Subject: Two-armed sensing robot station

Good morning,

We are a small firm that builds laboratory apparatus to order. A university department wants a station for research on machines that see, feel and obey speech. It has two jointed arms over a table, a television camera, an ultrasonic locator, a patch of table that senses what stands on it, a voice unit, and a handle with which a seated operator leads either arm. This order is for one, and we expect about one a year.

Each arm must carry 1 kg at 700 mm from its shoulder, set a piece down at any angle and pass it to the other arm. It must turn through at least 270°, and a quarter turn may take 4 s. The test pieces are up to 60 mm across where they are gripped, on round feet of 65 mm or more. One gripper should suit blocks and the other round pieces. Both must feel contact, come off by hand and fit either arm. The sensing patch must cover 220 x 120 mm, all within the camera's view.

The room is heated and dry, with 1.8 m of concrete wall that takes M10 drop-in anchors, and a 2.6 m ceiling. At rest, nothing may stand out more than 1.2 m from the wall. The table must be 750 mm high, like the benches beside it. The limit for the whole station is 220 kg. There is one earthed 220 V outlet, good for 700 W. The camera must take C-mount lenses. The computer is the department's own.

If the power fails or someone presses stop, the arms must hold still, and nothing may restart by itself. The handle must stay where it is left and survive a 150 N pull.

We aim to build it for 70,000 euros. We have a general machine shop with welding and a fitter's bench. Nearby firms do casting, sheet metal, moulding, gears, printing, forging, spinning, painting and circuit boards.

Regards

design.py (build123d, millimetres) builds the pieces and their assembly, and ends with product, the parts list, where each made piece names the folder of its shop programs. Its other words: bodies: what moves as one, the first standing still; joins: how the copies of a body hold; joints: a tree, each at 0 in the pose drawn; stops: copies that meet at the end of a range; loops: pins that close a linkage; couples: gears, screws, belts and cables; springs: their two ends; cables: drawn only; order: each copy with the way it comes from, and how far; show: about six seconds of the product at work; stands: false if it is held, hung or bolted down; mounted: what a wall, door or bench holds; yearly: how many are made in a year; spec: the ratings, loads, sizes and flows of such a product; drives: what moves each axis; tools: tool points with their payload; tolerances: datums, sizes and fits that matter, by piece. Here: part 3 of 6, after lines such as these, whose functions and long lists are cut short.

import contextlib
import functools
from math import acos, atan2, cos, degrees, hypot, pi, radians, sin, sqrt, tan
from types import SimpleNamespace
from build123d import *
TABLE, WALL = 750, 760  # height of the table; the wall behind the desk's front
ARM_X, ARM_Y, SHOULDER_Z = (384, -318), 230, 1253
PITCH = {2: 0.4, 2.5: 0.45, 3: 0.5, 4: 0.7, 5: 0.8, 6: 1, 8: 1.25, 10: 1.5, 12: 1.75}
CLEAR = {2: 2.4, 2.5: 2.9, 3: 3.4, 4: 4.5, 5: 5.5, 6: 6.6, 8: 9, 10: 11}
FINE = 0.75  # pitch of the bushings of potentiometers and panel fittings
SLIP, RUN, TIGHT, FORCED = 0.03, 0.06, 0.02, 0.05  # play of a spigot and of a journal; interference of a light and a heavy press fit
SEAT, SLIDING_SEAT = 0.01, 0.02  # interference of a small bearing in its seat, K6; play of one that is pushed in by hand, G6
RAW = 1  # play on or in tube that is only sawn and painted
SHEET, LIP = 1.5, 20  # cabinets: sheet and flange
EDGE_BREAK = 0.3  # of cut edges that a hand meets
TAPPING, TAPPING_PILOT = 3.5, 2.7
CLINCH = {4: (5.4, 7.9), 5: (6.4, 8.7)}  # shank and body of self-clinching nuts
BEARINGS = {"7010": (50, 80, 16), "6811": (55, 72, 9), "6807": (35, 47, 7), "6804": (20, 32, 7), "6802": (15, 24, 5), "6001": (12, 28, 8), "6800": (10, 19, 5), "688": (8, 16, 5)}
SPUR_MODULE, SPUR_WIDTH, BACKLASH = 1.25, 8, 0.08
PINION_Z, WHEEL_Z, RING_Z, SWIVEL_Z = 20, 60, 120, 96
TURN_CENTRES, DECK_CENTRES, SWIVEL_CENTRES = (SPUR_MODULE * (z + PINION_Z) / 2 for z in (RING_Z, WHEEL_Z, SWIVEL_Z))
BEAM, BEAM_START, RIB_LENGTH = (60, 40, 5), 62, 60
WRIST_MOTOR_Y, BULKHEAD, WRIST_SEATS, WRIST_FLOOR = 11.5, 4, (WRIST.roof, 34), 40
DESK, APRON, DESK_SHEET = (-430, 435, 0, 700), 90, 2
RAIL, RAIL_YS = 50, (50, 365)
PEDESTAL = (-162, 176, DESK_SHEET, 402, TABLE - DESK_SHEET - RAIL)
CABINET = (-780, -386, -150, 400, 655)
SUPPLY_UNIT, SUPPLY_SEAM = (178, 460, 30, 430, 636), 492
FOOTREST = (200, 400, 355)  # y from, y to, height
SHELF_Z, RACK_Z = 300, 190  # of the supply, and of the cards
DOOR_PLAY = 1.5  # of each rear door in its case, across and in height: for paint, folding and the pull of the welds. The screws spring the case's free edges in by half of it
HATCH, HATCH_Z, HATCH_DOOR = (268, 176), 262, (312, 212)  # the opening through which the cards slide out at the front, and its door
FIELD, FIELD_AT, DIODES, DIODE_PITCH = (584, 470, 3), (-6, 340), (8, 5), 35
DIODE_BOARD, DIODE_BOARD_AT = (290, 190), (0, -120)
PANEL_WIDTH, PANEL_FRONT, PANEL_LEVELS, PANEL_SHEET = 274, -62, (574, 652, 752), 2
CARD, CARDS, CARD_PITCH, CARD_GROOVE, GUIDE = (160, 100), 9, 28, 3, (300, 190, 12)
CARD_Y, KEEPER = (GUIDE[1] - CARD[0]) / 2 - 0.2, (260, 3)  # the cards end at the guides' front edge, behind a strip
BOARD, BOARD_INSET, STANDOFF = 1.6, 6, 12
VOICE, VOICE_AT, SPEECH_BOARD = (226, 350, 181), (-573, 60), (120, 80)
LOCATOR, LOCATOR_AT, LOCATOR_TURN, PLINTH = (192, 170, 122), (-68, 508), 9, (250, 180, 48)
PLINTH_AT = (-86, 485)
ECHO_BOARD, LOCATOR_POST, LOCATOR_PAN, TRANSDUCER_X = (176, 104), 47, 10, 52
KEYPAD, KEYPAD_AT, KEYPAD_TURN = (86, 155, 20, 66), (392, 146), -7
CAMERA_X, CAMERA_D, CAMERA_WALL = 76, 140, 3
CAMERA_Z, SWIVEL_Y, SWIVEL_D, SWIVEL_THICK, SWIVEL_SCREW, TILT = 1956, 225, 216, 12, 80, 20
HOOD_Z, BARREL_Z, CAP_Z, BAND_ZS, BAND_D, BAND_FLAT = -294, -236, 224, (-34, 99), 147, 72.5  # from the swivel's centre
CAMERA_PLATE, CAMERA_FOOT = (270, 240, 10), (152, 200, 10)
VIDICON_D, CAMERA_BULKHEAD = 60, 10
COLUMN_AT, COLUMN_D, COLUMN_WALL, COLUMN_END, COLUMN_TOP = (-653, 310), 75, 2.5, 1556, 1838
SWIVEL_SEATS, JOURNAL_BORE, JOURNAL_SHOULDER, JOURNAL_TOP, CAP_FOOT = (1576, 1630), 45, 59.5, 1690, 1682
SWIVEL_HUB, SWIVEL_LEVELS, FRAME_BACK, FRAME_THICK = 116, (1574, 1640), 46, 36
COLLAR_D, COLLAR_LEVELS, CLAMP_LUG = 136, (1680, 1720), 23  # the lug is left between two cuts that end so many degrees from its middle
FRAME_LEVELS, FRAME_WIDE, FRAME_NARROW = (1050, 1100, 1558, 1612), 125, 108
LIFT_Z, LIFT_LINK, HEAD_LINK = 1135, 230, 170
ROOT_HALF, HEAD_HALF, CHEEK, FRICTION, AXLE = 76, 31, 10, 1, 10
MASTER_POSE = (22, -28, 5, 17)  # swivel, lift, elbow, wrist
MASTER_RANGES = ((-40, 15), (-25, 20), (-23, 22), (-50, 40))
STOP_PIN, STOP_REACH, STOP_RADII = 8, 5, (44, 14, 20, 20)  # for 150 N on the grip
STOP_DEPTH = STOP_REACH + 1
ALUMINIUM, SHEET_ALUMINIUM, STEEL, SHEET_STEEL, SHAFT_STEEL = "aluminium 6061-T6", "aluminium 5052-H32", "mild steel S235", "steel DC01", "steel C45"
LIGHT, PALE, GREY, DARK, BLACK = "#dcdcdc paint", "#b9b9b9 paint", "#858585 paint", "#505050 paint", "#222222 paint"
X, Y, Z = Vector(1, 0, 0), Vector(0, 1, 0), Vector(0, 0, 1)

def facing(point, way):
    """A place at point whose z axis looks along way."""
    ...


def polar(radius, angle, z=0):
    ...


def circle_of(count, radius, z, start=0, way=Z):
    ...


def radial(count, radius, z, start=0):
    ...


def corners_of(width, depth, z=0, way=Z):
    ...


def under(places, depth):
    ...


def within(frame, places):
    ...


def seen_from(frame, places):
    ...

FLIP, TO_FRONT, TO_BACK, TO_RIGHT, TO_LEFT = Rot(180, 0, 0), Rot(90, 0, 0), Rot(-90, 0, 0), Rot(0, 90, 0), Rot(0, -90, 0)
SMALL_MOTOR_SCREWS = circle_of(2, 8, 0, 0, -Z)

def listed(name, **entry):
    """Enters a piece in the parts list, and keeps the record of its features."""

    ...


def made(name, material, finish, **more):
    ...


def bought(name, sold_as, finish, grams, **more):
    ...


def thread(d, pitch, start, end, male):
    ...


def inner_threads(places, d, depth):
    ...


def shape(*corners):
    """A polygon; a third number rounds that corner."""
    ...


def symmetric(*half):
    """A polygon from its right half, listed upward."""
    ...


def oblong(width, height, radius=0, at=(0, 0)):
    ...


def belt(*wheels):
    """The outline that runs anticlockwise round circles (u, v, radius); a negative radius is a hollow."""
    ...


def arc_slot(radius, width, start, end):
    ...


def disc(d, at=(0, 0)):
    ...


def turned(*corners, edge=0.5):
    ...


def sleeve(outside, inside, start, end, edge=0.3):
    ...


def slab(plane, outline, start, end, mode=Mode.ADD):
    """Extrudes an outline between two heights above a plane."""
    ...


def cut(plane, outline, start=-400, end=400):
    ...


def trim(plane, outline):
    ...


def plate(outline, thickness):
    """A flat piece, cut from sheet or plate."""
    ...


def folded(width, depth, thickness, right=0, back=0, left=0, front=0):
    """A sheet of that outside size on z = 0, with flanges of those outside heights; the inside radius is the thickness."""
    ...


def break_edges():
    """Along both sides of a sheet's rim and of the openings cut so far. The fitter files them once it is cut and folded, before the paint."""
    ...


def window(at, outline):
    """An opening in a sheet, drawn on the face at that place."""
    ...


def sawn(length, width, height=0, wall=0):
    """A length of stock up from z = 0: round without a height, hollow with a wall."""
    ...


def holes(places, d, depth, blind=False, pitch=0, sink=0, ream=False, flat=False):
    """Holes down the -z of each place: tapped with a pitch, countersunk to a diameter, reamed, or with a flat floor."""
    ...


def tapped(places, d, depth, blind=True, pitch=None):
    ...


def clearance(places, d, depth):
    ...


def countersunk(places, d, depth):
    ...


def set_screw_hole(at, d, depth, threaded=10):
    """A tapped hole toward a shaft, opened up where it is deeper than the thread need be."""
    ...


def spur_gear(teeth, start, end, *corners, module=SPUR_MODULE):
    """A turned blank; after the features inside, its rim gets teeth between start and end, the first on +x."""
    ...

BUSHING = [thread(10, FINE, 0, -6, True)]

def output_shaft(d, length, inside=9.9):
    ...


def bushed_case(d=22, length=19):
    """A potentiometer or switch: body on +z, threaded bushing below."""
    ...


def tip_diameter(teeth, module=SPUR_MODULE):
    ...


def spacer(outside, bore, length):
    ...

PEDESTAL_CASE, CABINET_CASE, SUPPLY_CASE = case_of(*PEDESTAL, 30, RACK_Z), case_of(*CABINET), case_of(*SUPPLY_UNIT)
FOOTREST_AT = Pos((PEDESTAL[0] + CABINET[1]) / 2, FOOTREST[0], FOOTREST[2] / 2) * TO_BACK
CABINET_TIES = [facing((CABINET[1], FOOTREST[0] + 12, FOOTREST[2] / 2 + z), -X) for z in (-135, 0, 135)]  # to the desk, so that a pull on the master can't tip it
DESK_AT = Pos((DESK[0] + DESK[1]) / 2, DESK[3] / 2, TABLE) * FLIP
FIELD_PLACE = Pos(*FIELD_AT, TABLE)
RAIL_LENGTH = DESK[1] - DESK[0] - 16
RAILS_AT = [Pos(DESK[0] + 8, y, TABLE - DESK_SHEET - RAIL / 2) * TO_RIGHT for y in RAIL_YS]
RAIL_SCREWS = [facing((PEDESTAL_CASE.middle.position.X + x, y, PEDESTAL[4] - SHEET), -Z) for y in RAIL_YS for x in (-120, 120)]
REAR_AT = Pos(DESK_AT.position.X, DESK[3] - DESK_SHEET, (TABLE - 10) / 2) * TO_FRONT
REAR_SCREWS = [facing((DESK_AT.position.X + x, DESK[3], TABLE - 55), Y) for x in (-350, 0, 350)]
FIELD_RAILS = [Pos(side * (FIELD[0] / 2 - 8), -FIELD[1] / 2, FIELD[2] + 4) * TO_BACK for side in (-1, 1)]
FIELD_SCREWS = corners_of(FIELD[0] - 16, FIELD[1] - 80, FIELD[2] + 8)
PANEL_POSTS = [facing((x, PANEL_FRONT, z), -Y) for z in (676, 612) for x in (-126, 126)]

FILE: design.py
PANEL_POST = DESK_SHEET - PANEL_FRONT - PANEL_SHEET
PANEL_POTS = [facing((-117 + 37 * k, PANEL_FRONT + PANEL_SHEET, 694), Y) for k in range(6)]
PANEL_SWITCHES = [facing((-96 + 60 * k, PANEL_FRONT + PANEL_SHEET, 612), Y) for k in range(4)]
PANEL_FITTINGS = [facing((101, PANEL_FRONT, z), -Y) for z in (731, 703, 674)]  # pilot lamp, fuse, stop button
PANELS_AT = [Pos(0, PANEL_FRONT, (low + high) / 2) * TO_BACK for low, high in zip(PANEL_LEVELS, PANEL_LEVELS[1:])]
PANEL_LOOM, PEDESTAL_LOOM = Vector(0, -28, PANEL_LEVELS[1]), Vector(0, PEDESTAL[2], 625)
RACK_AT = Pos(PEDESTAL_CASE.middle.position.X, 185, RACK_Z) * Rot(0, 0, 180)  # its plugs look to the front
HATCH_AT = Pos(RACK_AT.position.X, PEDESTAL[2], HATCH_Z) * TO_FRONT
HATCH_SCREWS = corners_of(HATCH_DOOR[0] - 22, HATCH_DOOR[1] - 50, SHEET)
RACK_POSTS, RACK_POST = corners_of(GUIDE[0] - 20, GUIDE[1] - 20, 0, -Z), CARD[1] - 2 * CARD_GROOVE + 0.4
RACK_SCREWS = [facing((side * (GUIDE[0] / 2 - 10), 0, GUIDE[2]), Z) for side in (-1, 1)]
KEEPER_AT = Pos(-KEEPER[0] / 2, (GUIDE[1] + KEEPER[1]) / 2, GUIDE[2] / 2) * TO_RIGHT
KEEPER_SCREWS = [facing((side * 3.5 * CARD_PITCH, GUIDE[1] / 2 + KEEPER[1], GUIDE[2] / 2), Y) for side in (-1, 1)]
CARD_XS = [CARD_PITCH * (k - (CARDS - 1) / 2) for k in range(CARDS)]
SUPPLY, SUPPLY_AT = (200, 230, 150), Pos(SUPPLY_CASE.middle.position.X, 185, SHELF_Z)
SUPPLY_SCREWS = corners_of(SUPPLY[0] + 24, SUPPLY[1] - 30, 2)
CONTACTOR_AT, CONTACTOR_SCREWS = Pos(SUPPLY_CASE.middle.position.X, 360, SHELF_Z), circle_of(2, 36, 4)
# Earth studs; the paint is masked round each: for the mains cord and the supply, for the straps, and at the straps' other ends
EARTH_STUD, STRAP_STUD = (facing((SUPPLY_CASE.middle.position.X + x, 360, SHELF_Z), Z) for x in (90, -90))

DOOR_STUD, RACK_STUD, DESK_STUD = Pos(-90, 60, SHEET), facing((RACK_AT.position.X + 120, 345, RACK_Z), Z), facing((DESK[1] - DESK_SHEET, 500, TABLE - APRON / 2), -X)
DOOR_KNOB = Pos(0, 0, SHEET)  # the seat of its screw
DOOR_LOOM, REAR_LOOM, MAINS_GLAND = (Pos(*at) * FLIP for at in ((0, 130), (100, 110), (70, 60)))
MAINS_SWITCH, MAINS_FUSE = (facing((SUPPLY_UNIT[1], y, 560), X) for y in (160, 230))  # on the right side, in the operator's reach
DOOR_WINDOW, REAR_WINDOW = (120, 40), (160, 60)
FIELD_LOOM = facing((PEDESTAL_CASE.middle.position.X, 220, PEDESTAL[4]), Z)


def screw_holes(places, depth=SHEET):
    holes(places, TAPPING + 0.4, depth)


def pilot_holes(places, depth=SHEET):
    holes(places, TAPPING_PILOT, depth)


def end_tray(case, height=None, play=0):
    folded(case.width - 2 * SHEET - play, (height or case.height - 2 * SHEET) - play, SHEET, LIP, LIP, LIP, LIP)


def door(case, loom=True, knob=True):
    end_tray(case, play=DOOR_PLAY)
    if loom:
        window(DOOR_LOOM, oblong(*DOOR_WINDOW, DOOR_WINDOW[1] / 2))
        for k in range(10):  # vents
            window(Pos(0, -260 + 18 * k if k < 5 else 110 + 18 * k, SHEET), oblong(180, 6, 3))
    break_edges()
    pilot_holes(seen_from(case.door, under(case.screws, SHEET + DOOR_PLAY / 2)))
    if knob:
        clearance([DOOR_KNOB], 5, SHEET)


def wrap(case):
    folded(case.height - SHEET, case.depth, SHEET, right=case.width)
    break_edges()
    screw_holes(seen_from(case.upper, case.screws[:2]))


def shelf(case):
    folded(case.width - 2 * SHEET, case.depth - 2 * LIP - 10, SHEET, right=LIP, left=LIP)


@made("Pedestal front", SHEET_STEEL, PALE)
def make_pedestal_front():
    with BuildPart() as front:
        end_tray(PEDESTAL_CASE)
        clearance(seen_from(PEDESTAL_CASE.front, under(PANEL_POSTS, PEDESTAL[2] - PANEL_FRONT)), 4, SHEET)
        holes(seen_from(PEDESTAL_CASE.front, [facing(PEDESTAL_LOOM, -Y)]), 24, SHEET)
        window(PEDESTAL_CASE.front.inverse() * HATCH_AT, oblong(*HATCH, 6))
        holes(seen_from(PEDESTAL_CASE.front, within(HATCH_AT, under(HATCH_SCREWS, SHEET))), CLINCH[4][0], SHEET)
    return front.part


@made("Pedestal door", SHEET_STEEL, PALE)
def make_pedestal_door():
    """Lies on the front, over the cards; no cable passes it."""
    with BuildPart() as lid:
        plate(oblong(*HATCH_DOOR, 6), SHEET)
        break_edges()
        clearance(HATCH_SCREWS, 4, SHEET)
    return lid.part


@made("Pedestal back", SHEET_STEEL, PALE)
def make_pedestal_back():
    """The gland plate: it is screwed in once, and stays with its cables."""
    with BuildPart() as tray:
        door(PEDESTAL_CASE, knob=False)
    return tray.part


@bought("Door knob", "mushroom knob 25 mm, M5", "black plastic", 8, threads=inner_threads([FLIP], 5, 12))
def make_door_knob():
    with BuildPart() as knob:
        turned((5, 0), (14, 0), (14, 10), (25, 14), (25, 19), (0, 23, 22), (0, 12), (5, 12))
    return knob.part


@made("Pedestal wrap", SHEET_STEEL, PALE)
def make_pedestal_wrap():
    with BuildPart() as sheet:
        wrap(PEDESTAL_CASE)
        screw_holes(seen_from(PEDESTAL_CASE.upper, RAIL_SCREWS))
        holes(seen_from(PEDESTAL_CASE.upper, [FIELD_LOOM]), 40, SHEET)
    return sheet.part


@made("Rack shelf", SHEET_STEEL, PALE)
def make_rack_shelf():
    with BuildPart() as sheet:
        shelf(PEDESTAL_CASE)
        pilot_holes(seen_from(PEDESTAL_CASE.shelf, within(RACK_AT, under(RACK_SCREWS, GUIDE[2]))))
        window(PEDESTAL_CASE.shelf.inverse() * RACK_AT, oblong(250, 100, 10))
        holes(seen_from(PEDESTAL_CASE.shelf, [RACK_STUD]), 4, SHEET)
    return sheet.part


@made("Cabinet front", SHEET_STEEL, DARK)
def make_cabinet_front():
    with BuildPart() as front:
        end_tray(CABINET_CASE)
    return front.part


@made("Cabinet door", SHEET_STEEL, DARK)
def make_cabinet_door():
    with BuildPart() as tray:
        door(CABINET_CASE, loom=False)
    return tray.part


@made("Cabinet top", SHEET_STEEL, DARK)
def make_cabinet_top():
    with BuildPart() as sheet:
        wrap(CABINET_CASE)
        holes(seen_from(CABINET_CASE.upper, [facing((*COLUMN_AT, CABINET[4]), Z)]), COLUMN_D + RAW, SHEET)
    return sheet.part


@made("Cabinet floor", SHEET_STEEL, DARK)
def make_cabinet_floor():
    with BuildPart() as sheet:
        wrap(CABINET_CASE)
        clearance(seen_from(CABINET_CASE.lower, under(CABINET_TIES, -SHEET)), 5, SHEET)
    return sheet.part


@made("Supply upper front", SHEET_STEEL, LIGHT)
def make_supply_upper_front():
    with BuildPart() as front:
        end_tray(SUPPLY_CASE, SUPPLY_UNIT[4] - SHEET - SUPPLY_SEAM)
    return front.part


@made("Supply lower front", SHEET_STEEL, DARK)
def make_supply_lower_front():
    with BuildPart() as front:
        end_tray(SUPPLY_CASE, SUPPLY_SEAM - SHEET - 1)
    return front.part


@made("Supply door", SHEET_STEEL, LIGHT)
def make_supply_door():
    with BuildPart() as tray:
        door(SUPPLY_CASE)
        holes([MAINS_GLAND], 16.2, SHEET)
        holes([DOOR_STUD], 4, SHEET)
    return tray.part


@made("Supply wrap", SHEET_STEEL, LIGHT)
def make_supply_wrap():
    with BuildPart() as sheet:
        wrap(SUPPLY_CASE)
    return sheet.part


@made("Supply floor", SHEET_STEEL, LIGHT)
def make_supply_floor():
    with BuildPart() as sheet:
        wrap(SUPPLY_CASE)
        holes(seen_from(SUPPLY_CASE.lower, [MAINS_SWITCH, MAINS_FUSE]), 10.2, SHEET)
    return sheet.part


@made("Supply shelf", SHEET_STEEL, LIGHT)
def make_supply_shelf():
    with BuildPart() as sheet:
        shelf(SUPPLY_CASE)
        pilot_holes(seen_from(SUPPLY_CASE.shelf, within(SUPPLY_AT, under(SUPPLY_SCREWS, 2)) + within(CONTACTOR_AT, under(CONTACTOR_SCREWS, 4))))
        holes(seen_from(SUPPLY_CASE.shelf, [EARTH_STUD, STRAP_STUD]), 4, SHEET)
    return sheet.part


@made("Footrest", SHEET_STEEL, GREY)
def make_footrest():
    with BuildPart() as sheet:
        folded(PEDESTAL[0] - CABINET[1], FOOTREST[2], SHEET, left=LIP, front=FOOTREST[1] - FOOTREST[0])
        break_edges()
        holes(seen_from(FOOTREST_AT, CABINET_TIES), CLINCH[5][0], SHEET)
    return sheet.part


@made("Desk top", SHEET_STEEL, "#a2a2a2 paint")
def make_desk_top():
    with BuildPart() as top:
        folded(DESK[1] - DESK[0], DESK[3], DESK_SHEET, APRON, APRON, APRON, APRON)
        break_edges()
        window(DESK_AT.inverse() * FIELD_PLACE * Pos(*DIODE_BOARD_AT), oblong(DIODE_BOARD[0] + 10, DIODE_BOARD[1] + 10, 5))
        holes(seen_from(DESK_AT, within(FIELD_PLACE, under(FIELD_SCREWS, FIELD[2] + 8))), CLINCH[4][0], DESK_SHEET)
        holes(seen_from(DESK_AT, under(PANEL_POSTS[:2], -PANEL_FRONT)), 12, DESK_SHEET)
        screw_holes(seen_from(DESK_AT, REAR_SCREWS), DESK_SHEET)
        holes(seen_from(DESK_AT, [DESK_STUD]), 4, DESK_SHEET)
    return top.part


@made("Desk rail", STEEL, PALE)
def make_desk_rail():
    with BuildPart() as rail:
        sawn(RAIL_LENGTH, RAIL, RAIL, 2)
        holes(seen_from(RAILS_AT[0], under(RAIL_SCREWS[:2], SHEET)), TAPPING_PILOT, 2)
    return rail.part


@made("Rear panel", SHEET_STEEL, LIGHT)
def make_rear_panel():
    with BuildPart() as panel:
        folded(RAIL_LENGTH, TABLE - 10, SHEET, LIP, LIP, LIP, LIP)
        window(REAR_LOOM, oblong(*REAR_WINDOW, REAR_WINDOW[1] / 2))
        break_edges()
        pilot_holes(seen_from(REAR_AT, under(REAR_SCREWS, DESK_SHEET)))
    return panel.part


def board_holes(size, z=0, way=Z):
    return corners_of(size[0] - 2 * BOARD_INSET, size[1] - 2 * BOARD_INSET, z, way)


DIODE_PLACES = [((i - (DIODES[0] - 1) / 2) * DIODE_PITCH, (j - (DIODES[1] - 1) / 2) * DIODE_PITCH) for j in range(DIODES[1]) for i in range(DIODES[0])]


@made("Sensing field", SHEET_ALUMINIUM, "aluminium")
def make_sensing_field():
    with BuildPart() as field:
        plate(oblong(*FIELD[:2], 3), FIELD[2])
        holes([Pos(*DIODE_BOARD_AT) * Pos(x, y, FIELD[2]) for x, y in DIODE_PLACES], 7, FIELD[2])
        break_edges()
        holes(within(Pos(*DIODE_BOARD_AT), board_holes(DIODE_BOARD, FIELD[2])), 4.2, FIELD[2], ream=True)
        clearance(under(FIELD_SCREWS, 8), 4, FIELD[2])
    return field.part


@made("Field rail", ALUMINIUM, DARK)
def make_field_rail():
    with BuildPart() as rail:
        sawn(FIELD[1], 16, 8)
        countersunk(seen_from(FIELD_RAILS[0], FIELD_SCREWS[:2]), 4, 8)
    return rail.part


def panel_tray(level, depth):
    folded(PANEL_WIDTH, PANEL_LEVELS[level + 1] - PANEL_LEVELS[level], PANEL_SHEET, depth, depth, depth, depth)
    clearance(seen_from(PANELS_AT[level], PANEL_POSTS[2 - 2 * level:4 - 2 * level]), 4, PANEL_SHEET)
    holes(seen_from(PANELS_AT[level], [facing(PANEL_LOOM, Z * (1 - 2 * level))]), 20, PANEL_SHEET)


@made("Switch panel", SHEET_ALUMINIUM, LIGHT)
def make_switch_panel():
    with BuildPart() as panel:
        panel_tray(0, DESK_SHEET - PANEL_FRONT)
        holes(seen_from(PANELS_AT[0], on_panel_face(PANEL_SWITCHES)), 10.2, PANEL_SHEET)
    return panel.part


@made("Control panel", SHEET_ALUMINIUM, LIGHT)
def make_control_panel():
    with BuildPart() as panel:
        panel_tray(1, -PANEL_FRONT)
        holes(seen_from(PANELS_AT[1], on_panel_face(PANEL_POTS) + PANEL_FITTINGS), 10.2, PANEL_SHEET)
    return panel.part


def on_panel_face(controls):
    """The places on the panel's face in front of its controls."""
    return [at * Pos(0, 0, -PANEL_SHEET) * FLIP for at in controls]


def tapped_post(length, d):
    with BuildPart() as post:
        sleeve(10, 0, 0, length, 0.5)
        tapped([Pos(0, 0, length), FLIP], d, 10)
    return post.part


@made("Panel post", ALUMINIUM, "aluminium")
def make_panel_post():
    return tapped_post(PANEL_POST, 4)


@made("Rack post", ALUMINIUM, "aluminium")
def make_rack_post():
    return tapped_post(RACK_POST, 4)


@made("Card guide", "phenolic laminate", "#7a4a22 plastic")
def make_card_guide():
    with BuildPart() as guide:
        slab(Plane.XY, oblong(*GUIDE[:2]), 0, GUIDE[2])
        for x in CARD_XS:
            cut(Plane.XY, oblong(2, CARD[0] + 22.4, 1, at=(x, CARD_Y + 10)), GUIDE[2] - CARD_GROOVE, GUIDE[2])
        for left, right in zip(CARD_XS, CARD_XS[1:]):
            cut(Plane.XY, oblong(16, 100, 8, at=((left + right) / 2, 0)))  # for air and wires
        countersunk(RACK_POSTS, 4, GUIDE[2])
        screw_holes(RACK_SCREWS, GUIDE[2])
        tapped(under(KEEPER_SCREWS, KEEPER[1]), 4, 11)
    return guide.part


@made("Card keeper", ALUMINIUM, "aluminium")
def make_card_keeper():
    with BuildPart() as keeper:
        sawn(KEEPER[0], GUIDE[2], KEEPER[1])
        clearance(seen_from(KEEPER_AT, KEEPER_SCREWS), 4, KEEPER[1])
    return keeper.part


SWITCH = "rotary switch with resistor ladder, 12 ways, 30 V 1 A, M10 bushing"
PANEL_POT = "multi-turn panel potentiometer 10 k 2 W, M10 bushing"
FITTING = [thread(10, FINE, 0, -6, True)]


@bought("Panel pot", PANEL_POT, "#3a4f7a plastic", 22, threads=BUSHING)
def make_panel_pot():
    return bushed_case()


@bought("Panel pot shaft", PANEL_POT, "steel", 6)
def make_panel_pot_shaft():
    return output_shaft(6, 17)


@bought("Rotary switch", SWITCH, "#3d3d3d plastic", 22, threads=BUSHING)
def make_rotary_switch():
    return bushed_case()


@bought("Rotary switch shaft", SWITCH, "steel", 6)
def make_rotary_switch_shaft():
    return output_shaft(6, 17)


def knob_socket():
    cut(Plane.XY, disc(11), 0, 3.5)
    cut(Plane.XY, disc(6) - oblong(2, 6, at=(3.5, 0)), 0, 14)
    cut(Plane.XY, disc(6), 0, 4)


@bought("Round knob", "push-on knob 22 mm for a 6 mm D-shaft", "#6a6a6a plastic", 5)
def make_round_knob():
    with BuildPart() as knob:
        turned((0, 0), (23, 0), (23, 4), (17, 6), (15, 17), (0, 17))
        knob_socket()
    return knob.part


@bought("Pointer knob", "push-on pointer knob 28 mm for a 6 mm D-shaft", "black plastic", 5)
def make_pointer_knob():
    with BuildPart() as knob:
        turned((0, 0), (16, 0), (14, 16), (0, 16))
        slab(Plane.XY, belt((-10, 0, 3), (0, -1, 4), (14, 0, 1.5), (0, 1, 4)), 0, 17)
        knob_socket()
    return knob.part


def fitting(head, height, behind):
    with BuildPart() as part:
        turned((0, -behind), (8.5, -behind), (8.5, -6), (10, -6), (10, 0), (head, 0), (head, 3), (head - 4, 3), (head - 4, height - 2), (0, height, head))
    return part.part


@bought("Pilot lamp", "pilot lamp 27 V 1 W in a push button, normally open, M10", "#4a4a4a plastic", 8, threads=FITTING)
def make_pilot_lamp():
    return fitting(16, 11, 26)


@bought("Fuse holder", "panel fuse holder with fuse 5 x 20, 0.5 A, M10", "#9a9a9a plastic", 8, threads=FITTING)
def make_fuse_holder():
    return fitting(12, 8, 32)


@bought("Stop button", "latching stop button, normally closed, 30 V 2 A, M10", "#8a8a8a plastic", 12, threads=FITTING)
def make_stop_button():
    return fitting(21, 14, 28)


@bought("Grip button", "push button 30 V 1 A, M10", "#4a4a4a plastic", 8, threads=FITTING)
def make_grip_button():
    return fitting(19, 16, 12)


ISOLATOR = "two-pole rotary mains switch 250 V 10 A, off and on every quarter turn, M10 bushing"


@bought("Mains switch", ISOLATOR, "#3d3d3d plastic", 60, threads=BUSHING)
def make_mains_switch():
    return bushed_case(36, 40)


@bought("Mains switch shaft", ISOLATOR, "steel", 6)
def make_mains_switch_shaft():
    return output_shaft(6, 17)


@bought("Mains fuse", "shockproof panel fuse holder 250 V with fuse 5 x 20, 6.3 A slow, M10", "black plastic", 8, threads=FITTING)
def make_mains_fuse():
    return fitting(14, 8, 32)


@bought("Power supply", "enclosed power supply 220 V 700 W, class I with earth terminal: 27 V 22 A and 15 V 2 A", "zinc steel", 14000)
def make_power_supply():
    with BuildPart() as supply:
        slab(Plane.XY, oblong(SUPPLY[0] + 44, SUPPLY[1], 4), 0, 2)
        slab(Plane.XY, oblong(*SUPPLY[:2], 6), 2, SUPPLY[2])
        screw_holes(SUPPLY_SCREWS, 2)
    return supply.part


@bought("Contactor", "DC contactor 27 V 25 A with auxiliary contact, coil 27 V 3 W", "#3d3d3d plastic", 350)
def make_contactor():
    with BuildPart() as contactor:
        slab(Plane.XY, oblong(86, 45, 4), 0, 4)
        slab(Plane.XY, oblong(56, 45, 3), 4, 70)
        screw_holes(CONTACTOR_SCREWS, 4)
    return contactor.part


@listed("Earth stud", bought="STUD M4x12")
def make_earth_stud():
    with BuildPart() as stud:
        sleeve(4, 0, 0, 12, 0)
    return stud.part


@bought("Serrated washer", "serrated lock washer DIN 6798 A4.3", "zinc steel", 0.2)
def make_serrated_washer():
    return plain_washer(4.3, 8)


@bought("Panel nut", "panel nut M10 x 0.75, 13 across", "zinc steel", 1, threads=[thread(10, FINE, 0, 2, False)])
def make_panel_nut():
    return hexagon_nut(10, 13, 2)


def clinch_nut(d):
    shank, body = CLINCH[d]
    with BuildPart() as nut:
        turned((d, -0.9), (shank, -0.9), (shank, 0), (body, 0), (body, 2), (d, 2), edge=0)
    return nut.part


@listed("Clinch nut M4", bought="CLINCH M4")
def make_clinch_nut_m4():
    return clinch_nut(4)


@listed("Clinch nut M5", bought="CLINCH M5")
def make_clinch_nut_m5():
    return clinch_nut(5)


@listed("Earth nut", bought="ISO4032 M4")
def make_earth_nut():
    return hexagon_nut(4, 7, 3.2)


def hexagon_nut(d, across, height):
    with BuildPart() as nut:
        with BuildSketch():
            RegularPolygon(across / 2, 6, major_radius=False)
            Circle(d / 2, mode=Mode.SUBTRACT)
        extrude(amount=height)
    return nut.part


def gland(d, across, cable):
    with BuildPart() as part:
        turned((cable, -8), (d, -8), (d, 0), (across + 2, 0), (across + 2, 16), (d, 22), (cable, 22))
    return part.part


@bought("Mains gland", "cable gland M16 with strain relief", "black plastic", 10, threads=[thread(16, 1.5, 0, -8, True)])
def make_mains_gland():
    return gland(16, 19, 8.4)


@bought("Gland nut", "gland locknut M16", "black plastic", 3, threads=[thread(16, 1.5, 0, 5, False)])
def make_gland_nut():
    return hexagon_nut(16, 22, 5)


@listed("Standoff", bought=f"STANDOFF M3x{STANDOFF}")
def make_standoff():
    with BuildPart() as standoff:
        sleeve(4.2, 3, 0, STANDOFF, 0)
    return standoff.part


# ======== Boards

CARD_PLUGS = {"power": (70, -37), "motors": (70, -12), "feedback": (71, 18.5), "bus": (71, 38), "contactor": (74, -20), "keypad": (71, 0), "locator": (71, 22),
              "panel": (55, 24), "master": (56, -4), "field": (42, 30), "speech": (43, 8), "camera": (43, -9), "computer": (56, -24.5)}
ECHO_PLUGS = {"bus": (70, -40), "sender": (30, -42), "receiver": (-70, -36)}
SPEECH_PLUGS = {"loom": (40, 30), "microphone": (-40, -32)}
DIODE_PLUG = (DIODE_BOARD[0] / 2 - 26, 11 - DIODE_BOARD[1] / 2)


def bare_board(size, screwed=True):
    with BuildPart() as board:
        slab(Plane.XY, oblong(*size), 0, BOARD)
        if screwed:
            holes(board_holes(size, BOARD), 3.2, BOARD)
    return board.part


@made("Servo card", "FR4", "green")
def make_servo_card():
    return bare_board(CARD, screwed=False)


@made("Interface card", "FR4", "green")
def make_interface_card():
    return bare_board(CARD, screwed=False)


@made("Photodiode board", "FR4", "green")
def make_photodiode_board():
    return bare_board(DIODE_BOARD)


@made("Echo board", "FR4", "green")
def make_echo_board():
    return bare_board(ECHO_BOARD)


@made("Speech board", "FR4", "green")
def make_speech_board():
    return bare_board(SPEECH_BOARD)


# ======== Voice unit, locator and keypad

VOICE_PLACE = Pos(*VOICE_AT, CABINET[4])
PLINTH_PLACE = Pos(*PLINTH_AT, TABLE + FIELD[2] + PLINTH[2]) * FLIP
LOCATOR_PLACE = Pos(*LOCATOR_AT, PLINTH_PLACE.position.Z) * Rot(0, 0, LOCATOR_TURN)
LEGEND_AT = Pos(0, -VOICE[1] / 2, VOICE[2] / 2) * TO_FRONT
LEGEND_SCREW = 2.2
LEGEND_SCREWS = [Pos(side * x, y, SHEET) for x, ys in ((33, (-81, -39, 39, 81)), (97, (-81, 81)), (103, (-63, 0, 63))) for y in ys for side in (-1, 1)]
MICROPHONE_LEAD, VOICE_LOOM = Pos(16, 12 - VOICE[2] / 2, SHEET), facing((70, VOICE[1] / 2, 30), Y)
LOCATOR_FACE = Pos(0, -LOCATOR[1] / 2, LOCATOR[2] / 2) * TO_FRONT
LAMPS = [(side * x, y) for side in (-1, 1) for x, y in ((22, 44), (41, 44), (54, 28), (54, 13), (41, -3), (22, -3))] + [(-30, 13), (30, 28), (0, 21), (80, 18), (80, -8), (-54, -28), (-20, -28), (9, -21)]
POST_AT = Pos(22, -10, LOCATOR[2])
POST_SCREWS, POST_LEAD, HEAD_LEADS = circle_of(3, 28, -SHEET, 90, -Z), facing((35, 0, 21), X), facing((0, 35, 30), Y)
PAN_MOTOR_AT, HEAD_AT = Pos(0, 0, LOCATOR_POST - BULKHEAD) * FLIP, Pos(0, 0, LOCATOR_POST + 1) * Rot(0, 0, LOCATOR_PAN)
HEAD_DEPTH, TRANSDUCER_Z, HORN = 90, 21, (15, 16, 22)  # the horn behind each transducer: radius, rise and length
TRANSDUCERS = [facing((side * TRANSDUCER_X, -HEAD_DEPTH / 2, TRANSDUCER_Z), -Y) for side in (-1, 1)]
HEAD_SCREW = facing((0, HEAD_DEPTH / 2, 13), Y)


def cover_screws(size):
    return [facing((side * size[0] / 2, y * (size[1] / 2 - 30), 12), X * side) for side in (-1, 1) for y in (-1, 1)]


def chassis(size, lamps=()):
    folded(size[0] - 2 * SHEET, size[1], SHEET, 18, size[2] - SHEET, 18, size[2] - SHEET)
    if lamps:
        holes(lamps, 9, SHEET)
    break_edges()
    pilot_holes(under(cover_screws(size), SHEET))


def cover(size):
    """Drawn upside down."""
    folded(*size[:2], SHEET, right=size[2], left=size[2])
    break_edges()
    screw_holes(seen_from(Pos(0, 0, size[2]) * FLIP, cover_screws(size)))


@made("Voice chassis", SHEET_ALUMINIUM, DARK)
def make_voice_chassis():
    with BuildPart() as sheet:
        chassis(VOICE)
        holes(within(LEGEND_AT, under(LEGEND_SCREWS, SHEET)), LEGEND_SCREW - 0.5, SHEET)
        holes(board_holes(SPEECH_BOARD, SHEET), 4.2, SHEET)
        holes([LEGEND_AT * MICROPHONE_LEAD * Pos(0, 0, -SHEET)], 6, SHEET)
        holes([VOICE_LOOM], 10, SHEET)
    return sheet.part


@made("Voice cover", SHEET_ALUMINIUM, "#686868 paint")
def make_voice_cover():
    with BuildPart() as sheet:
        cover(VOICE)
    return sheet.part


@made("Legend panel", SHEET_ALUMINIUM, LIGHT)
def make_legend_panel():
    with BuildPart() as panel:
        plate(oblong(VOICE[0], VOICE[2] - 2, 2), SHEET)
        break_edges()
        holes(LEGEND_SCREWS, LEGEND_SCREW + 0.4, SHEET)
        holes([MICROPHONE_LEAD], 6, SHEET)
    return panel.part


@bought("Microphone", "dynamic hand microphone 200 ohm", "#262626 plastic", 180)
def make_microphone():
    with BuildPart() as microphone:
        turned((0, 0), (56, 0), (72, 14, 16), (50, 30, 20), (50, 28.5), (47, 28.5), (47, 30.5), (0, 34, 90))
        add(Solid.make_cone(13, 9, 85, Plane((20, 0, 13), z_dir=(1, 0, -0.045))))
    return microphone.part


@made("Locator plinth", SHEET_ALUMINIUM, DARK)
def make_locator_plinth():
    with BuildPart() as plinth:
        folded(*PLINTH[:2], SHEET, *[PLINTH[2]] * 4)
        window(facing((0, PLINTH[1] / 2, 20), Y), oblong(PLINTH[0] - 36, 8, 4))
        break_edges()
    return plinth.part


@made("Locator chassis", SHEET_ALUMINIUM, LIGHT)
def make_locator_chassis():
    with BuildPart() as sheet:
        chassis(LOCATOR, [LOCATOR_FACE * Pos(x, y) for x, y in LAMPS])
        holes(within(LOCATOR_FACE, board_holes(ECHO_BOARD)), 4.2, SHEET)
    return sheet.part


@made("Locator cover", SHEET_ALUMINIUM, GREY)
def make_locator_cover():
    top = (Pos(0, 0, LOCATOR[2]) * FLIP).inverse() * POST_AT
    with BuildPart() as sheet:
        cover(LOCATOR)
        holes([top], 40, SHEET)
        clearance(within(top, POST_SCREWS), 4, SHEET)
    return sheet.part


@made("Locator post", ALUMINIUM, DARK)
def make_locator_post():
    roof = LOCATOR_POST - BULKHEAD
    with BuildPart() as post:
        turned((44, 0), (84, 0), (84, 8), (70, 12), (70, LOCATOR_POST), (10, LOCATOR_POST), (10, roof, 0), (44, roof))
        tapped(under(POST_SCREWS, SHEET), 4, 9)
        countersunk(under(within(PAN_MOTOR_AT, SMALL_MOTOR_SCREWS), -BULKHEAD), 2, BULKHEAD)
        holes([POST_LEAD], 14, 15)
        holes([HEAD_LEADS], 8, 14)
    return post.part


@made("Locator head", ALUMINIUM, DARK)
def make_locator_head():
    x, z = TRANSDUCER_X, TRANSDUCER_Z
    outline = lambda *top: belt((30, 5, 5), (x, z, 19), *top, (0, -16, 60), *((-u, v, r) for u, v, r in reversed(top)), (-x, z, 19), (-30, 5, 5))
    with BuildPart() as head:
        slab(Plane.XZ, outline((x - 10, z + 29, -10)), HORN[2] - HEAD_DEPTH / 2, HEAD_DEPTH / 2)
        slab(Plane.XZ, outline((x, z + HORN[1], HORN[0]), (x - 22.5, z + 26, -9)), -HEAD_DEPTH / 2, HORN[2] - HEAD_DEPTH / 2)
        holes(TRANSDUCERS, 24, 16, blind=True, flat=True)
        holes(under(TRANSDUCERS, 16), 8, HEAD_DEPTH - 16)
        holes([FLIP], 6, 22, blind=True, ream=True)
        set_screw_hole(HEAD_SCREW, 4, HEAD_DEPTH / 2 - 2)
    return head.part


@bought("Transducer", "piezoceramic ultrasonic transducer 40 kHz, 24 mm", "#9a9a9a plastic", 8)
def make_transducer():
    with BuildPart() as transducer:
        turned((0, -16), (23.9, -16), (23.9, 0), (11, 0), (11, -7), (0, -7))
    return transducer.part


KEYPAD_PLACE = Pos(*KEYPAD_AT, TABLE) * Rot(0, 0, KEYPAD_TURN)
KEYS_AT = Pos(0, 0, (KEYPAD[2] + KEYPAD[3]) / 2) * Rot(degrees(atan2(KEYPAD[3] - KEYPAD[2], KEYPAD[1])), 0, 0)
KEYS_SCREWS = corners_of(KEYPAD[0] - 16, KEYPAD[1] - 14, 2)


@made("Keypad case", "ABS", "#303030 plastic")
def make_keypad_case():
    width, depth, _, high = KEYPAD
    with BuildPart() as case:
        slab(Plane.XY, oblong(width, depth, 7), 0, high + 5)
        cut(Plane.XY, oblong(width - 6, depth - 40, 4), 3, 100)
        cut(Plane.XY, oblong(width - 30, depth - 6, 4), 3, 100)
        cut(Plane(KEYS_AT), oblong(200, 300), 0, 80)
        holes(within(KEYS_AT, under(KEYS_SCREWS, 2)), TAPPING_PILOT, 10, blind=True)
        holes([facing((0, depth / 2, 14), Y)], 7, 3.5)
    return case.part


@bought("Keypad", "push-button keypad, 15 keys, 5 V", "#d8d8d8 plastic", 90)
def make_keypad():
    with BuildPart() as keypad:
        slab(Plane.XY, oblong(KEYPAD[0] - 4, KEYPAD[1] + 2, 6), 0, 2)
        slab(Plane.XY, oblong(KEYPAD[0] - 14, KEYPAD[1] - 46, 3), -10, 0)
        with BuildSketch(Plane.XY.offset(2)):
            with GridLocations(25, 25, 3, 5):
                Circle(4)
        extrude(amount=3)
        screw_holes(KEYS_SCREWS, 2)
    return keypad.part


# ======== Television camera; z from the swivel's centre

CAMERA_PLACE = Pos(CAMERA_X, ARM_Y, CAMERA_Z)
CAMERA_CORE, BAND_BORE = CAMERA_D - 2 * CAMERA_WALL - RAW, CAMERA_D + RAW  # what goes into the barrel, and over it
CAMERA_ANCHORS = corners_of(CAMERA_PLATE[0] - 32, CAMERA_PLATE[1] - 32, CAMERA_PLATE[2])
FOOT_SCREWS = [Pos(i * (CAMERA_FOOT[0] / 2 - 18), j * (CAMERA_FOOT[1] / 2 - 15), CAMERA_FOOT[2]) for i in (-1, 0, 1) for j in (-1, 1)]
GUSSET, GUSSET_X = (200, 68, 5), 20  # along the beam, down the foot, thickness
CAMERA_BEAM = WALL - ARM_Y - CAMERA_PLATE[2] - CAMERA_FOOT[2] - SWIVEL_Y - SWIVEL_THICK
BAND_SCREWS = [facing(polar(BAND_D / 2 - 0.2, angle), polar(1, angle)) for angle in (30, 150)]
CRADLE_BAR = 17
CRADLE_SCREW = facing((0, BAND_FLAT + CRADLE_BAR, 0), Y)
DISC_SCREWS = [Pos(0, y) for y in (-16, 16)]  # on the tilting disc's back
TILT_SCREWS = circle_of(2, SWIVEL_SCREW, SWIVEL_THICK + 0.6)
CAP_SCREWS = [facing(polar(CAMERA_D / 2, angle, CAP_Z - 7), polar(1, angle)) for angle in (30, 150)]
HOOD_SCREWS = radial(3, 72.8, BARREL_Z + 13, 60)
VIDICON_SCREW, CAMERA_LEAD = facing(polar(CAMERA_CORE / 2, 60), polar(1, 60)), facing((BEAM[0] / 2, 0, 50), X)
CAP_HEIGHT, CAP_GLAND, SLIT, SLIT_LENGTH, SLIT_DEPTH = 16, -22, 4, 115, 6


@made("Camera plate", STEEL, PALE)
def make_camera_plate():
    with BuildPart() as wall:
        plate(oblong(*CAMERA_PLATE[:2], 3), CAMERA_PLATE[2])
        clearance(CAMERA_ANCHORS, 10, CAMERA_PLATE[2])
        holes([Pos(0, 0, CAMERA_PLATE[2])], 24, CAMERA_PLATE[2])
        break_edges()
        tapped(FOOT_SCREWS, 8, CAMERA_PLATE[2], blind=False)
        chamfer(wall.edges(Select.LAST).group_by(Axis.Z)[0], EDGE_BREAK)
    return wall.part


@made("Camera foot", STEEL, GREY)
def make_camera_foot():
    with BuildPart() as foot:
        plate(oblong(*CAMERA_FOOT[:2], 3), CAMERA_FOOT[2])
        clearance(FOOT_SCREWS, 8, CAMERA_FOOT[2])
        holes([Pos(0, 0, CAMERA_FOOT[2])], 24, CAMERA_FOOT[2])
    return foot.part


@made("Camera beam", STEEL, GREY)
def make_camera_beam():
    with BuildPart() as beam:
        sawn(CAMERA_BEAM, *BEAM)
        holes([CAMERA_LEAD], 20, BEAM[2])
    return beam.part


@made("Camera gusset", STEEL, GREY)
def make_camera_gusset():
    length, height, thick = GUSSET
    with BuildPart() as gusset:
        plate(shape((0, 0), (length, 0), (length, 5), (5, height), (0, height)), thick)
    return gusset.part


@made("Swivel disc", STEEL, GREY)
def make_swivel_disc():
    with BuildPart() as swivel:
        sleeve(SWIVEL_D, 0, 0, SWIVEL_THICK, 2)
        holes([FLIP], 10, 7, blind=True, ream=True)
        for angle in (0, 180):
            cut(Plane.XY, arc_slot(SWIVEL_SCREW, 8.4, angle - TILT, angle + TILT))
    return swivel.part


@made("Tilting disc", ALUMINIUM, PALE)
def make_tilting_disc():
    with BuildPart() as tilting:
        sleeve(SWIVEL_D - 34, 0, -SWIVEL_THICK, 0, 2)
        holes([Location()], 10.1, SWIVEL_THICK, ream=True)
        countersunk(DISC_SCREWS, 6, SWIVEL_THICK)
        tapped(under(TILT_SCREWS, SWIVEL_THICK + 0.6), 8, SWIVEL_THICK, blind=False)
    return tilting.part


@made("Camera cradle", ALUMINIUM, GREY)
def make_camera_cradle():
    bar, end, low, high = BAND_FLAT + CRADLE_BAR, SWIVEL_Y - SWIVEL_THICK, BAND_ZS[0] - 10, BAND_ZS[1] + 10
    with BuildPart() as cradle:
        slab(Plane.YZ, shape((BAND_FLAT, low, 2), (bar, low, 2), (bar, -24, 5.2), (end, -24), (end, 24), (bar, 24, 20), (bar, high, 2), (BAND_FLAT, high, 2)), -12, 12)
        clearance([Pos(0, 0, z) * CRADLE_SCREW for z in BAND_ZS], 5, CRADLE_BAR)
        tapped(within(Pos(0, end, 0) * TO_BACK, DISC_SCREWS), 6, 15)
    return cradle.part


@made("Camera barrel", ALUMINIUM, "#8e8e8e paint")
def make_camera_barrel():
    foot = Pos(0, 0, BARREL_Z)
    with BuildPart() as barrel:
        sawn(CAP_Z - BARREL_Z, CAMERA_D, wall=CAMERA_WALL)
        chamfer(barrel.edges().filter_by(GeomType.CIRCLE), EDGE_BREAK)
        cut(Plane.XZ, oblong(SLIT, 2 * SLIT_LENGTH, SLIT / 2), CAMERA_D / 2 - SLIT_DEPTH, CAMERA_D)
        for z in BAND_ZS:
            clearance(seen_from(foot, within(Pos(0, 0, z), under(BAND_SCREWS, (BAND_D - CAMERA_D) / 2 - 0.2))), 4, CAMERA_WALL + 0.5)
            clearance(seen_from(foot, [facing((0, CAMERA_D / 2, z), Y)]), 5, CAMERA_WALL + 0.5)
        clearance(seen_from(foot, CAP_SCREWS + under(HOOD_SCREWS, 2.8)), 4, CAMERA_WALL + 0.5)
    return barrel.part


@made("Camera band", ALUMINIUM, "aluminium")
def make_camera_band():
    with BuildPart() as band:
        turned((BAND_BORE, -10), (BAND_D - 4, -10), (BAND_D, -4.5, 9), (BAND_D, 4.5), (BAND_D - 4, 10, 9), (BAND_BORE, 10), edge=0.3)
        cut(Plane.XY, oblong(60, 10, at=(0, BAND_FLAT + 5)))
        countersunk(BAND_SCREWS, 4, 4)
        clearance([facing((0, BAND_FLAT, 0), Y)], 5, 3)
    return band.part


@made("Camera bulkhead", ALUMINIUM, "aluminium")
def make_camera_bulkhead():
    half = CAMERA_BULKHEAD / 2
    with BuildPart() as bulkhead:
        sleeve(CAMERA_CORE, VIDICON_D + 0.1, -half, half, 0.5)
        set_screw_hole(VIDICON_SCREW, 4, (CAMERA_CORE - VIDICON_D) / 2 + 0.5)
        tapped(under(BAND_SCREWS, (BAND_D - CAMERA_CORE) / 2 - 0.2), 4, 11)
        tapped([facing((0, CAMERA_CORE / 2, 0), Y)], 5, 14)
        holes([Pos(polar(49, angle, half)) for angle in (205, 270, 335)], 22, CAMERA_BULKHEAD)
    return bulkhead.part


@made("Camera hood", ALUMINIUM, PALE)
def make_camera_hood():
    with BuildPart() as hood:
        sleeve(CAMERA_CORE, CAMERA_CORE - 6, HOOD_Z, BARREL_Z + 40, 0.5)
        tapped(under(HOOD_SCREWS, 72.8 - CAMERA_CORE / 2), 3, 3.5, blind=False)
    return hood.part


@made("Hood band", ALUMINIUM, GREY)
def make_hood_band():
    with BuildPart() as band:
        sleeve(146, BAND_BORE, BARREL_Z, BARREL_Z + 26, 0.8)
        cut(Plane.XY, oblong(SLIT, 20, at=(0, -CAMERA_D / 2)))
        countersunk(HOOD_SCREWS, 3, 3)
    return band.part


@made("Camera cap", ALUMINIUM, "aluminium")
def make_camera_cap():
    spigot, top = CAMERA_CORE, CAP_Z + CAP_HEIGHT
    with BuildPart() as cap:
        turned((0, top - 6), (spigot - 12, top - 6), (spigot - 12, CAP_Z - 13), (spigot, CAP_Z - 13), (spigot, CAP_Z), (BAND_D - 1, CAP_Z), (BAND_D - 1, CAP_Z + 5), (BAND_D - 23, top, 11), (0, top))
        tapped(under(CAP_SCREWS, CAMERA_WALL + RAW / 2), 4, 6.5, blind=False)
        tapped([Pos(CAP_GLAND, 0, top)], 16, 6, blind=False, pitch=1.5)
    return cap.part


@bought("Camera gland", "cable gland M16 for 10 mm cable", GREY, 10, threads=[thread(16, 1.5, 0, -8, True)])
def make_camera_gland():
    return gland(16, 19, 10.4)


LENS_SEAT = BAND_ZS[0] - 25

@bought("Vidicon", "1 inch vidicon with deflection coils and preamplifier, 15 V 6 W, C mount", BLACK, 900, threads=[thread(25.4, 0.794, LENS_SEAT, LENS_SEAT + 5, False)])
def make_vidicon():
    low, high = BAND_ZS[0] + CAMERA_BULKHEAD / 2, BAND_ZS[1] - CAMERA_BULKHEAD / 2
    with BuildPart() as vidicon:
        turned((25.4, LENS_SEAT), (VIDICON_D, LENS_SEAT), (VIDICON_D, low), (68, low), (68, high), (VIDICON_D, high), (VIDICON_D, high + 22), (30, high + 22), (30, high + 50), (0, high + 50), (0, LENS_SEAT + 17), (25.4, LENS_SEAT + 17))
    return vidicon.part


@bought("Lens", "television lens 25 mm f/1.4, C mount", BLACK, 220, threads=[thread(25.4, 0.794, 0, 4, True)])
def make_lens():
    with BuildPart() as lens:
        turned((0, 4), (25.4, 4), (25.4, 0), (46, 0), (46, -18), (54, -18), (54, -44), (48, -44), (56, -70), (50, -70), (44, -58), (0, -64, 50))
    return lens.part


# ======== Master handle

FRAME_MIDDLE = -FRAME_BACK - FRAME_THICK / 2
FRAME_FRONT = -FRAME_BACK - FRAME_THICK
FRAME_SEAT, FRAME_SINK, FRAME_PLUG = Pos(0, -FRAME_BACK, SWIVEL_LEVELS[0] + 20) * TO_FRONT, 8, (11, 1.8)
FRAME_SCREWS, FRAME_DOWELS = within(FRAME_SEAT, corners_of(52, 20, FRAME_THICK - FRAME_SINK)), within(FRAME_SEAT, circle_of(2, 26, 0))
COLUMN_SCREWS = radial(4, 50, 30, 45)[:2]
COLUMN_LEAD, CAP_LEAD = facing((0, COLUMN_D / 2, 700), Y), facing((-COLUMN_D / 2, 0, COLUMN_TOP - 14), -X)
COLLAR_SCREWS = [at for z in (COLLAR_LEVELS[0] + 10, COLLAR_LEVELS[1] - 10) for at in radial(4, COLLAR_D / 2, z, 250)[:2]]  # their tips hold the cap
SUPPORT_SCREW = facing((45, 0, SWIVEL_LEVELS[0] - 7), X)
CLAMP_SCREW = facing((-COLLAR_D / 2, 0, SWIVEL_LEVELS[1] + 18), -X)
SWIVEL_POT_AT, SWIVEL_TEETH = Pos(0, SWIVEL_CENTRES, SWIVEL_LEVELS[0] - 8), SWIVEL_LEVELS[0] + 2
BOX_AT = Pos(-22, FRAME_FRONT, FRAME_LEVELS[0] + 22) * TO_FRONT
BOX, BOX_SCREWS = (124, 76, 56), circle_of(2, 53, 6)
BOX_LEADS = facing((-BOX[0] / 2, 18, 20), -X)
UPPER_EYE, LOWER_EYE = facing((0, -FRAME_BACK - 10, FRAME_LEVELS[2]), -Z), Pos(0, -75, -8)
EYE = 10  # from an eye's seat to its middle
HEAD_OUTER = HEAD_HALF + FRICTION + CHEEK
HEAD_SCREWS = [(0, -68), (0, -112), (0, 48)]  # y, z on each cheek: two into the body, one into the bridge
MASTER_POT_SCREWS, MASTER_POT_HUB = circle_of(2, 13, 12), 18
MASTER_HUB_SCREW = facing((0, 6, MASTER_POT_HUB - 3), Y)
LINK_SCREWS = facing((0, 0, -20), -Z), facing((0, -LIFT_LINK - 28, 0), -Y)
GRIP_SEAT, GRIP_BUTTON = 27, facing((-19, 0, -50), -X)


def stop_groove(joint, half, sense):
    """The arc in the left face in which the stop pin runs."""
    ends = sorted(90 + sense * (MASTER_POSE[joint] + angle) for angle in MASTER_RANGES[joint])
    cut(Plane.YZ, Pos(-LIFT_LINK * (joint == 2), 0) * arc_slot(STOP_RADII[joint], STOP_PIN + 0.2, *ends), -half, STOP_DEPTH - half)


def pivot_holes(at, outer, thick, radius):
    """In a cheek whose outer face is at x = outer: the axle's bore, the stop pin's and the potentiometer's screws."""
    face = at * Pos(outer, 0, 0) * (TO_RIGHT if outer >= 0 else TO_LEFT)
    holes([face], AXLE + 0.1, thick, ream=True)
    if radius:
        holes([Pos(0, 0, radius) * face], STOP_PIN, thick, ream=True)
    return within(face * Rot(0, 0, 90), under(MASTER_POT_SCREWS, 12))


@made("Column", STEEL, "#484848 paint")
def make_column():
    with BuildPart() as column:
        sawn(COLUMN_END - SHEET, COLUMN_D, wall=COLUMN_WALL)
        holes([Pos(0, 0, -SHEET) * COLUMN_LEAD], 14, COLUMN_WALL + 1.5)
    return column.part


@made("Swivel journal", STEEL, "#484848 paint")
def make_swivel_journal():
    """Welded into the top of the column; carries the swivel's two bearings."""
    journal, spigot, foot = BEARINGS["6811"][0] - SLIDING_SEAT, COLUMN_D - 2 * COLUMN_WALL - RAW, COLUMN_END - 30
    with BuildPart() as stub:
        turned((JOURNAL_BORE, foot), (spigot, foot), (spigot, COLUMN_END), (COLUMN_D, COLUMN_END), (COLUMN_D, SWIVEL_LEVELS[0]), (JOURNAL_SHOULDER, SWIVEL_LEVELS[0]), (JOURNAL_SHOULDER, SWIVEL_SEATS[0]),
               (journal, SWIVEL_SEATS[0]), (journal, JOURNAL_TOP), (JOURNAL_BORE, JOURNAL_TOP))
    return stub.part


@made("Swivel spacer", ALUMINIUM, "aluminium")
def make_swivel_spacer():
    """Between the inner rings."""
    bore, _, width = BEARINGS["6811"]
    return spacer(JOURNAL_SHOULDER, bore, SWIVEL_SEATS[1] - SWIVEL_SEATS[0] - width)


@made("Column socket", STEEL, DARK)
def make_column_socket():
    with BuildPart() as socket:
        turned((COLUMN_D + RAW, 0), (120, 0), (120, 5), (100, 5), (100, 50), (COLUMN_D + RAW, 50))
        tapped(COLUMN_SCREWS, 8, 13, blind=False)
    return socket.part


@made("Column cap", ALUMINIUM, "aluminium")
def make_column_cap():
    d, bore, core, ledge = COLUMN_D - 0.1, COLUMN_D - 8, 50, CAP_FOOT + 120
    with BuildPart() as cap:
        turned((bore, CAP_FOOT), (d, CAP_FOOT), (d, COLUMN_TOP), (d - 10, COLUMN_TOP + 5, 6), (0, COLUMN_TOP + 5), (0, COLUMN_TOP), (core, COLUMN_TOP, 0), (core, ledge, 0), (bore, ledge, 0))
        holes([CAP_LEAD], 14, (d - core) / 2 + 1.5)
    return cap.part


@made("Column clamp", ALUMINIUM, GREY)
def make_column_clamp():
    """Its nose keeps the upper bearing down; a lug under its collar takes the lever."""
    foot, bore, nose, (low, high) = SWIVEL_LEVELS[1] + 0.3, BEARINGS["6811"][0] + 0.1, SWIVEL_SEATS[1] + BEARINGS["6811"][2], COLLAR_LEVELS
    with BuildPart() as clamp:
        turned((bore, nose), (JOURNAL_SHOULDER, nose), (JOURNAL_SHOULDER, foot), (COLLAR_D, foot, 0), (COLLAR_D, high), (88, high), (88, high + 38),
               (COLUMN_D, high + 38), (COLUMN_D, CAP_FOOT), (bore, CAP_FOOT), edge=1.5)
        cut(Plane.XY, arc_slot(SWIVEL_HUB / 2 + 11, 22, CLAMP_LUG - 180, 180 - CLAMP_LUG), foot - 0.1, low)
        tapped([CLAMP_SCREW], 10, (COLLAR_D - bore) / 2 + 1, blind=False)
        holes(COLLAR_SCREWS, 11, 7, blind=True)
        holes(under(COLLAR_SCREWS, 7), CLEAR[6], 9, blind=True)
        tapped(under(COLLAR_SCREWS, 16), 6, (COLLAR_D - COLUMN_D) / 2 - 15.5, blind=False)
        holes([facing((0, STOP_RADII[0], foot), -Z)], STOP_PIN, 11, blind=True, ream=True)
    return clamp.part


LEVER_THREAD = (COLLAR_D - BEARINGS["6811"][0]) / 2


@bought("Clamp lever", "clamping lever M10 x 42", "#3a3a3a plastic", 95, threads=[thread(10, PITCH[10], 1, -LEVER_THREAD, True)])
def make_clamp_lever():
    with BuildPart() as lever:
        turned((0, -LEVER_THREAD), (10, -LEVER_THREAD), (10, 2), (22, 2), (22, 20), (0, 20))
        slab(Plane.YZ, belt((2, 12, 6), (72, 36, 8)), -6, 6)
    return lever.part


@made("Support collar", ALUMINIUM, DARK)
def make_support_collar():
    top = SWIVEL_LEVELS[0]
    with BuildPart() as collar:
        slab(Plane.XY, belt((0, 0, 45), (0, SWIVEL_CENTRES, 13)), top - 14, top)
        cut(Plane.XY, oblong(100, 60, at=(0, 80)), top - 14, top - 8)
        cut(Plane.XY, disc(COLUMN_D + RUN), top - 14, top)
        tapped([Pos(0, SWIVEL_CENTRES, top)], 10, 8, blind=False, pitch=FINE)
        tapped([SUPPORT_SCREW], 6, 8.5, blind=False)
    return collar.part


@made("Swivel hub", ALUMINIUM, DARK)
def make_swivel_hub():
    """The frame hangs on a flat 70 wide. 150 N on the grip twist it with 88 N m: the four screws hold 130 by friction, and dowel and diamond pin alone bear it with 95 MPa."""
    (low, high), tip, (_, outside, width) = SWIVEL_LEVELS, tip_diameter(SWIVEL_Z), BEARINGS["6811"]
    seat, land = outside - TIGHT, outside - 4
    ends = [90 - MASTER_POSE[0] - angle for angle in MASTER_RANGES[0]]
    corners = ((seat, low + 0.5), (88, low + 0.5), (88, SWIVEL_TEETH), (tip, SWIVEL_TEETH), (tip, SWIVEL_TEETH + SPUR_WIDTH), (SWIVEL_HUB, SWIVEL_TEETH + SPUR_WIDTH), (SWIVEL_HUB, high),
               (seat, high), (seat, SWIVEL_SEATS[1]), (land, SWIVEL_SEATS[1]), (land, SWIVEL_SEATS[0] + width), (seat, SWIVEL_SEATS[0] + width))
    with BuildPart() as hub:
        with spur_gear(SWIVEL_Z, SWIVEL_TEETH, SWIVEL_TEETH + SPUR_WIDTH, *corners):
            cut(Plane.XY, arc_slot(STOP_RADII[0], STOP_PIN + 0.2, *sorted(ends)), high - STOP_DEPTH, high)
        cut(Plane.XY, oblong(120, 20, at=(0, -FRAME_BACK - 10)), low, FRAME_LEVELS[3] + 1)
        tapped(under(FRAME_SCREWS, FRAME_THICK - FRAME_SINK), 6, 13)
        holes(FRAME_DOWELS, 6, 12, blind=True, ream=True)
    return hub.part


@made("Master frame", ALUMINIUM, "#626262 paint")
def make_master_frame():
    bottom, sill, lintel, top = FRAME_LEVELS
    inner, knee = ROOT_HALF + FRICTION, LIFT_Z + 60
    with BuildPart() as frame:
        slab(Plane.XZ, symmetric((FRAME_NARROW - 26, bottom, 10), (FRAME_NARROW, bottom + 36, 30), (FRAME_NARROW, knee), (FRAME_WIDE, top, 8)), FRAME_BACK, FRAME_BACK + FRAME_THICK)
        cut(Plane.XZ, symmetric((inner, sill, 10.5), (inner, knee), (inner + 9, lintel, 10.5)))
        pivot = Pos(0, FRAME_MIDDLE, LIFT_Z)
        pivot_holes(pivot, FRAME_NARROW, FRAME_NARROW - inner, 0)
        tapped(pivot_holes(pivot, -FRAME_NARROW, FRAME_NARROW - inner, STOP_RADII[1]), 3, 10)
        holes(under(FRAME_SCREWS, -FRAME_SINK), FRAME_PLUG[0], FRAME_SINK, blind=True, flat=True)
        clearance(FRAME_SCREWS, 6, FRAME_THICK - FRAME_SINK)
        holes([at * FLIP for at in FRAME_DOWELS], 6, 13, blind=True, ream=True)
        tapped(within(BOX_AT, under(BOX_SCREWS, 6)), 5, 12)
        holes([BOX_AT], 12, FRAME_THICK)
        tapped([UPPER_EYE], 5, 12)
    return frame.part


@bought("Screw cover", "rubber blanking plug for an M6 cap screw in an 11 mm counterbore", "#626262 rubber", 0.3, material="rubber")
def make_screw_cover():
    d, height = FRAME_PLUG
    with BuildPart() as plug:
        sleeve(d + 0.4, 0, -height, 0)
    return plug.part


@made("Junction box", ALUMINIUM, DARK)
def make_junction_box():
    width, height, depth = BOX
    with BuildPart() as box:
        slab(Plane.YZ, shape((-height / 2, 0), (height / 2, 0), (height / 2, depth, 4), (16 - height / 2, depth, 4), (-height / 2, depth - 26, 4)), -width / 2, width / 2)
        cut(Plane.XY, oblong(86, 46, 8.5, at=(0, 6)), 0, depth - 14)
        holes(under(BOX_SCREWS, 6 - depth), 10, depth - 6, blind=True, flat=True)
        clearance(BOX_SCREWS, 5, 6)
        holes([BOX_LEADS], 12, 21)
    return box.part


@made("Lift link", ALUMINIUM, "#626262 paint")
def make_lift_link():
    tip = -LIFT_LINK
    with BuildPart() as link:
        slab(Plane.YZ, belt((0, 0, 20), (-14, 30, -12), (tip + 28, 30, -12), (tip, 0, 28), (tip + 28, -30, -12), (-14, -30, -12)), -ROOT_HALF, ROOT_HALF)
        trim(Plane.XY, symmetric((HEAD_HALF, tip - 40), (HEAD_HALF, tip + 50, 40), (ROOT_HALF, -34, 20), (ROOT_HALF, 30)))
        cut(Plane.XY, symmetric((16, tip + 55, 11), (41, -85, 11)))
        for joint, y, half, radius in ((1, 0, ROOT_HALF, 20), (2, tip, HEAD_HALF, 28)):
            holes([facing(way * half + Y * y, way) for way in (X, -X)], AXLE + SLIP, half, ream=True)
            set_screw_hole(LINK_SCREWS[joint - 1], 5, radius - 4)
            stop_groove(joint, half, 1 if joint == 2 else -1)
        cut(Plane.XY, oblong(24, 50, 10.5, at=(0, LOWER_EYE.position.Y - 12)), LOWER_EYE.position.Z, 20)
        tapped([LOWER_EYE], 5, 10, blind=False)
    return link.part


@made("Head cheek", ALUMINIUM, "#626262 paint")
def make_head_cheek():
    with BuildPart() as cheek:
        slab(Plane.YZ, belt((0, -HEAD_LINK, 35), (54, -112, -30), (54, -56, -30), (0, 0, 30), (0, 48, 13), (0, 0, 30), (-54, -56, -30), (-54, -112, -30)), -CHEEK, 0)
        for z in (0, -HEAD_LINK):
            tapped(pivot_holes(Pos(0, 0, z), 0, CHEEK, STOP_RADII[2]), 3, CHEEK, blind=False)
        clearance([facing((0, y, z), X) for y, z in HEAD_SCREWS], 5, CHEEK)
    return cheek.part


def between_cheeks(screws):
    half = HEAD_HALF + FRICTION
    tapped([facing((side * half, y, z), X * side) for side in (-1, 1) for y, z in screws], 5, 12)
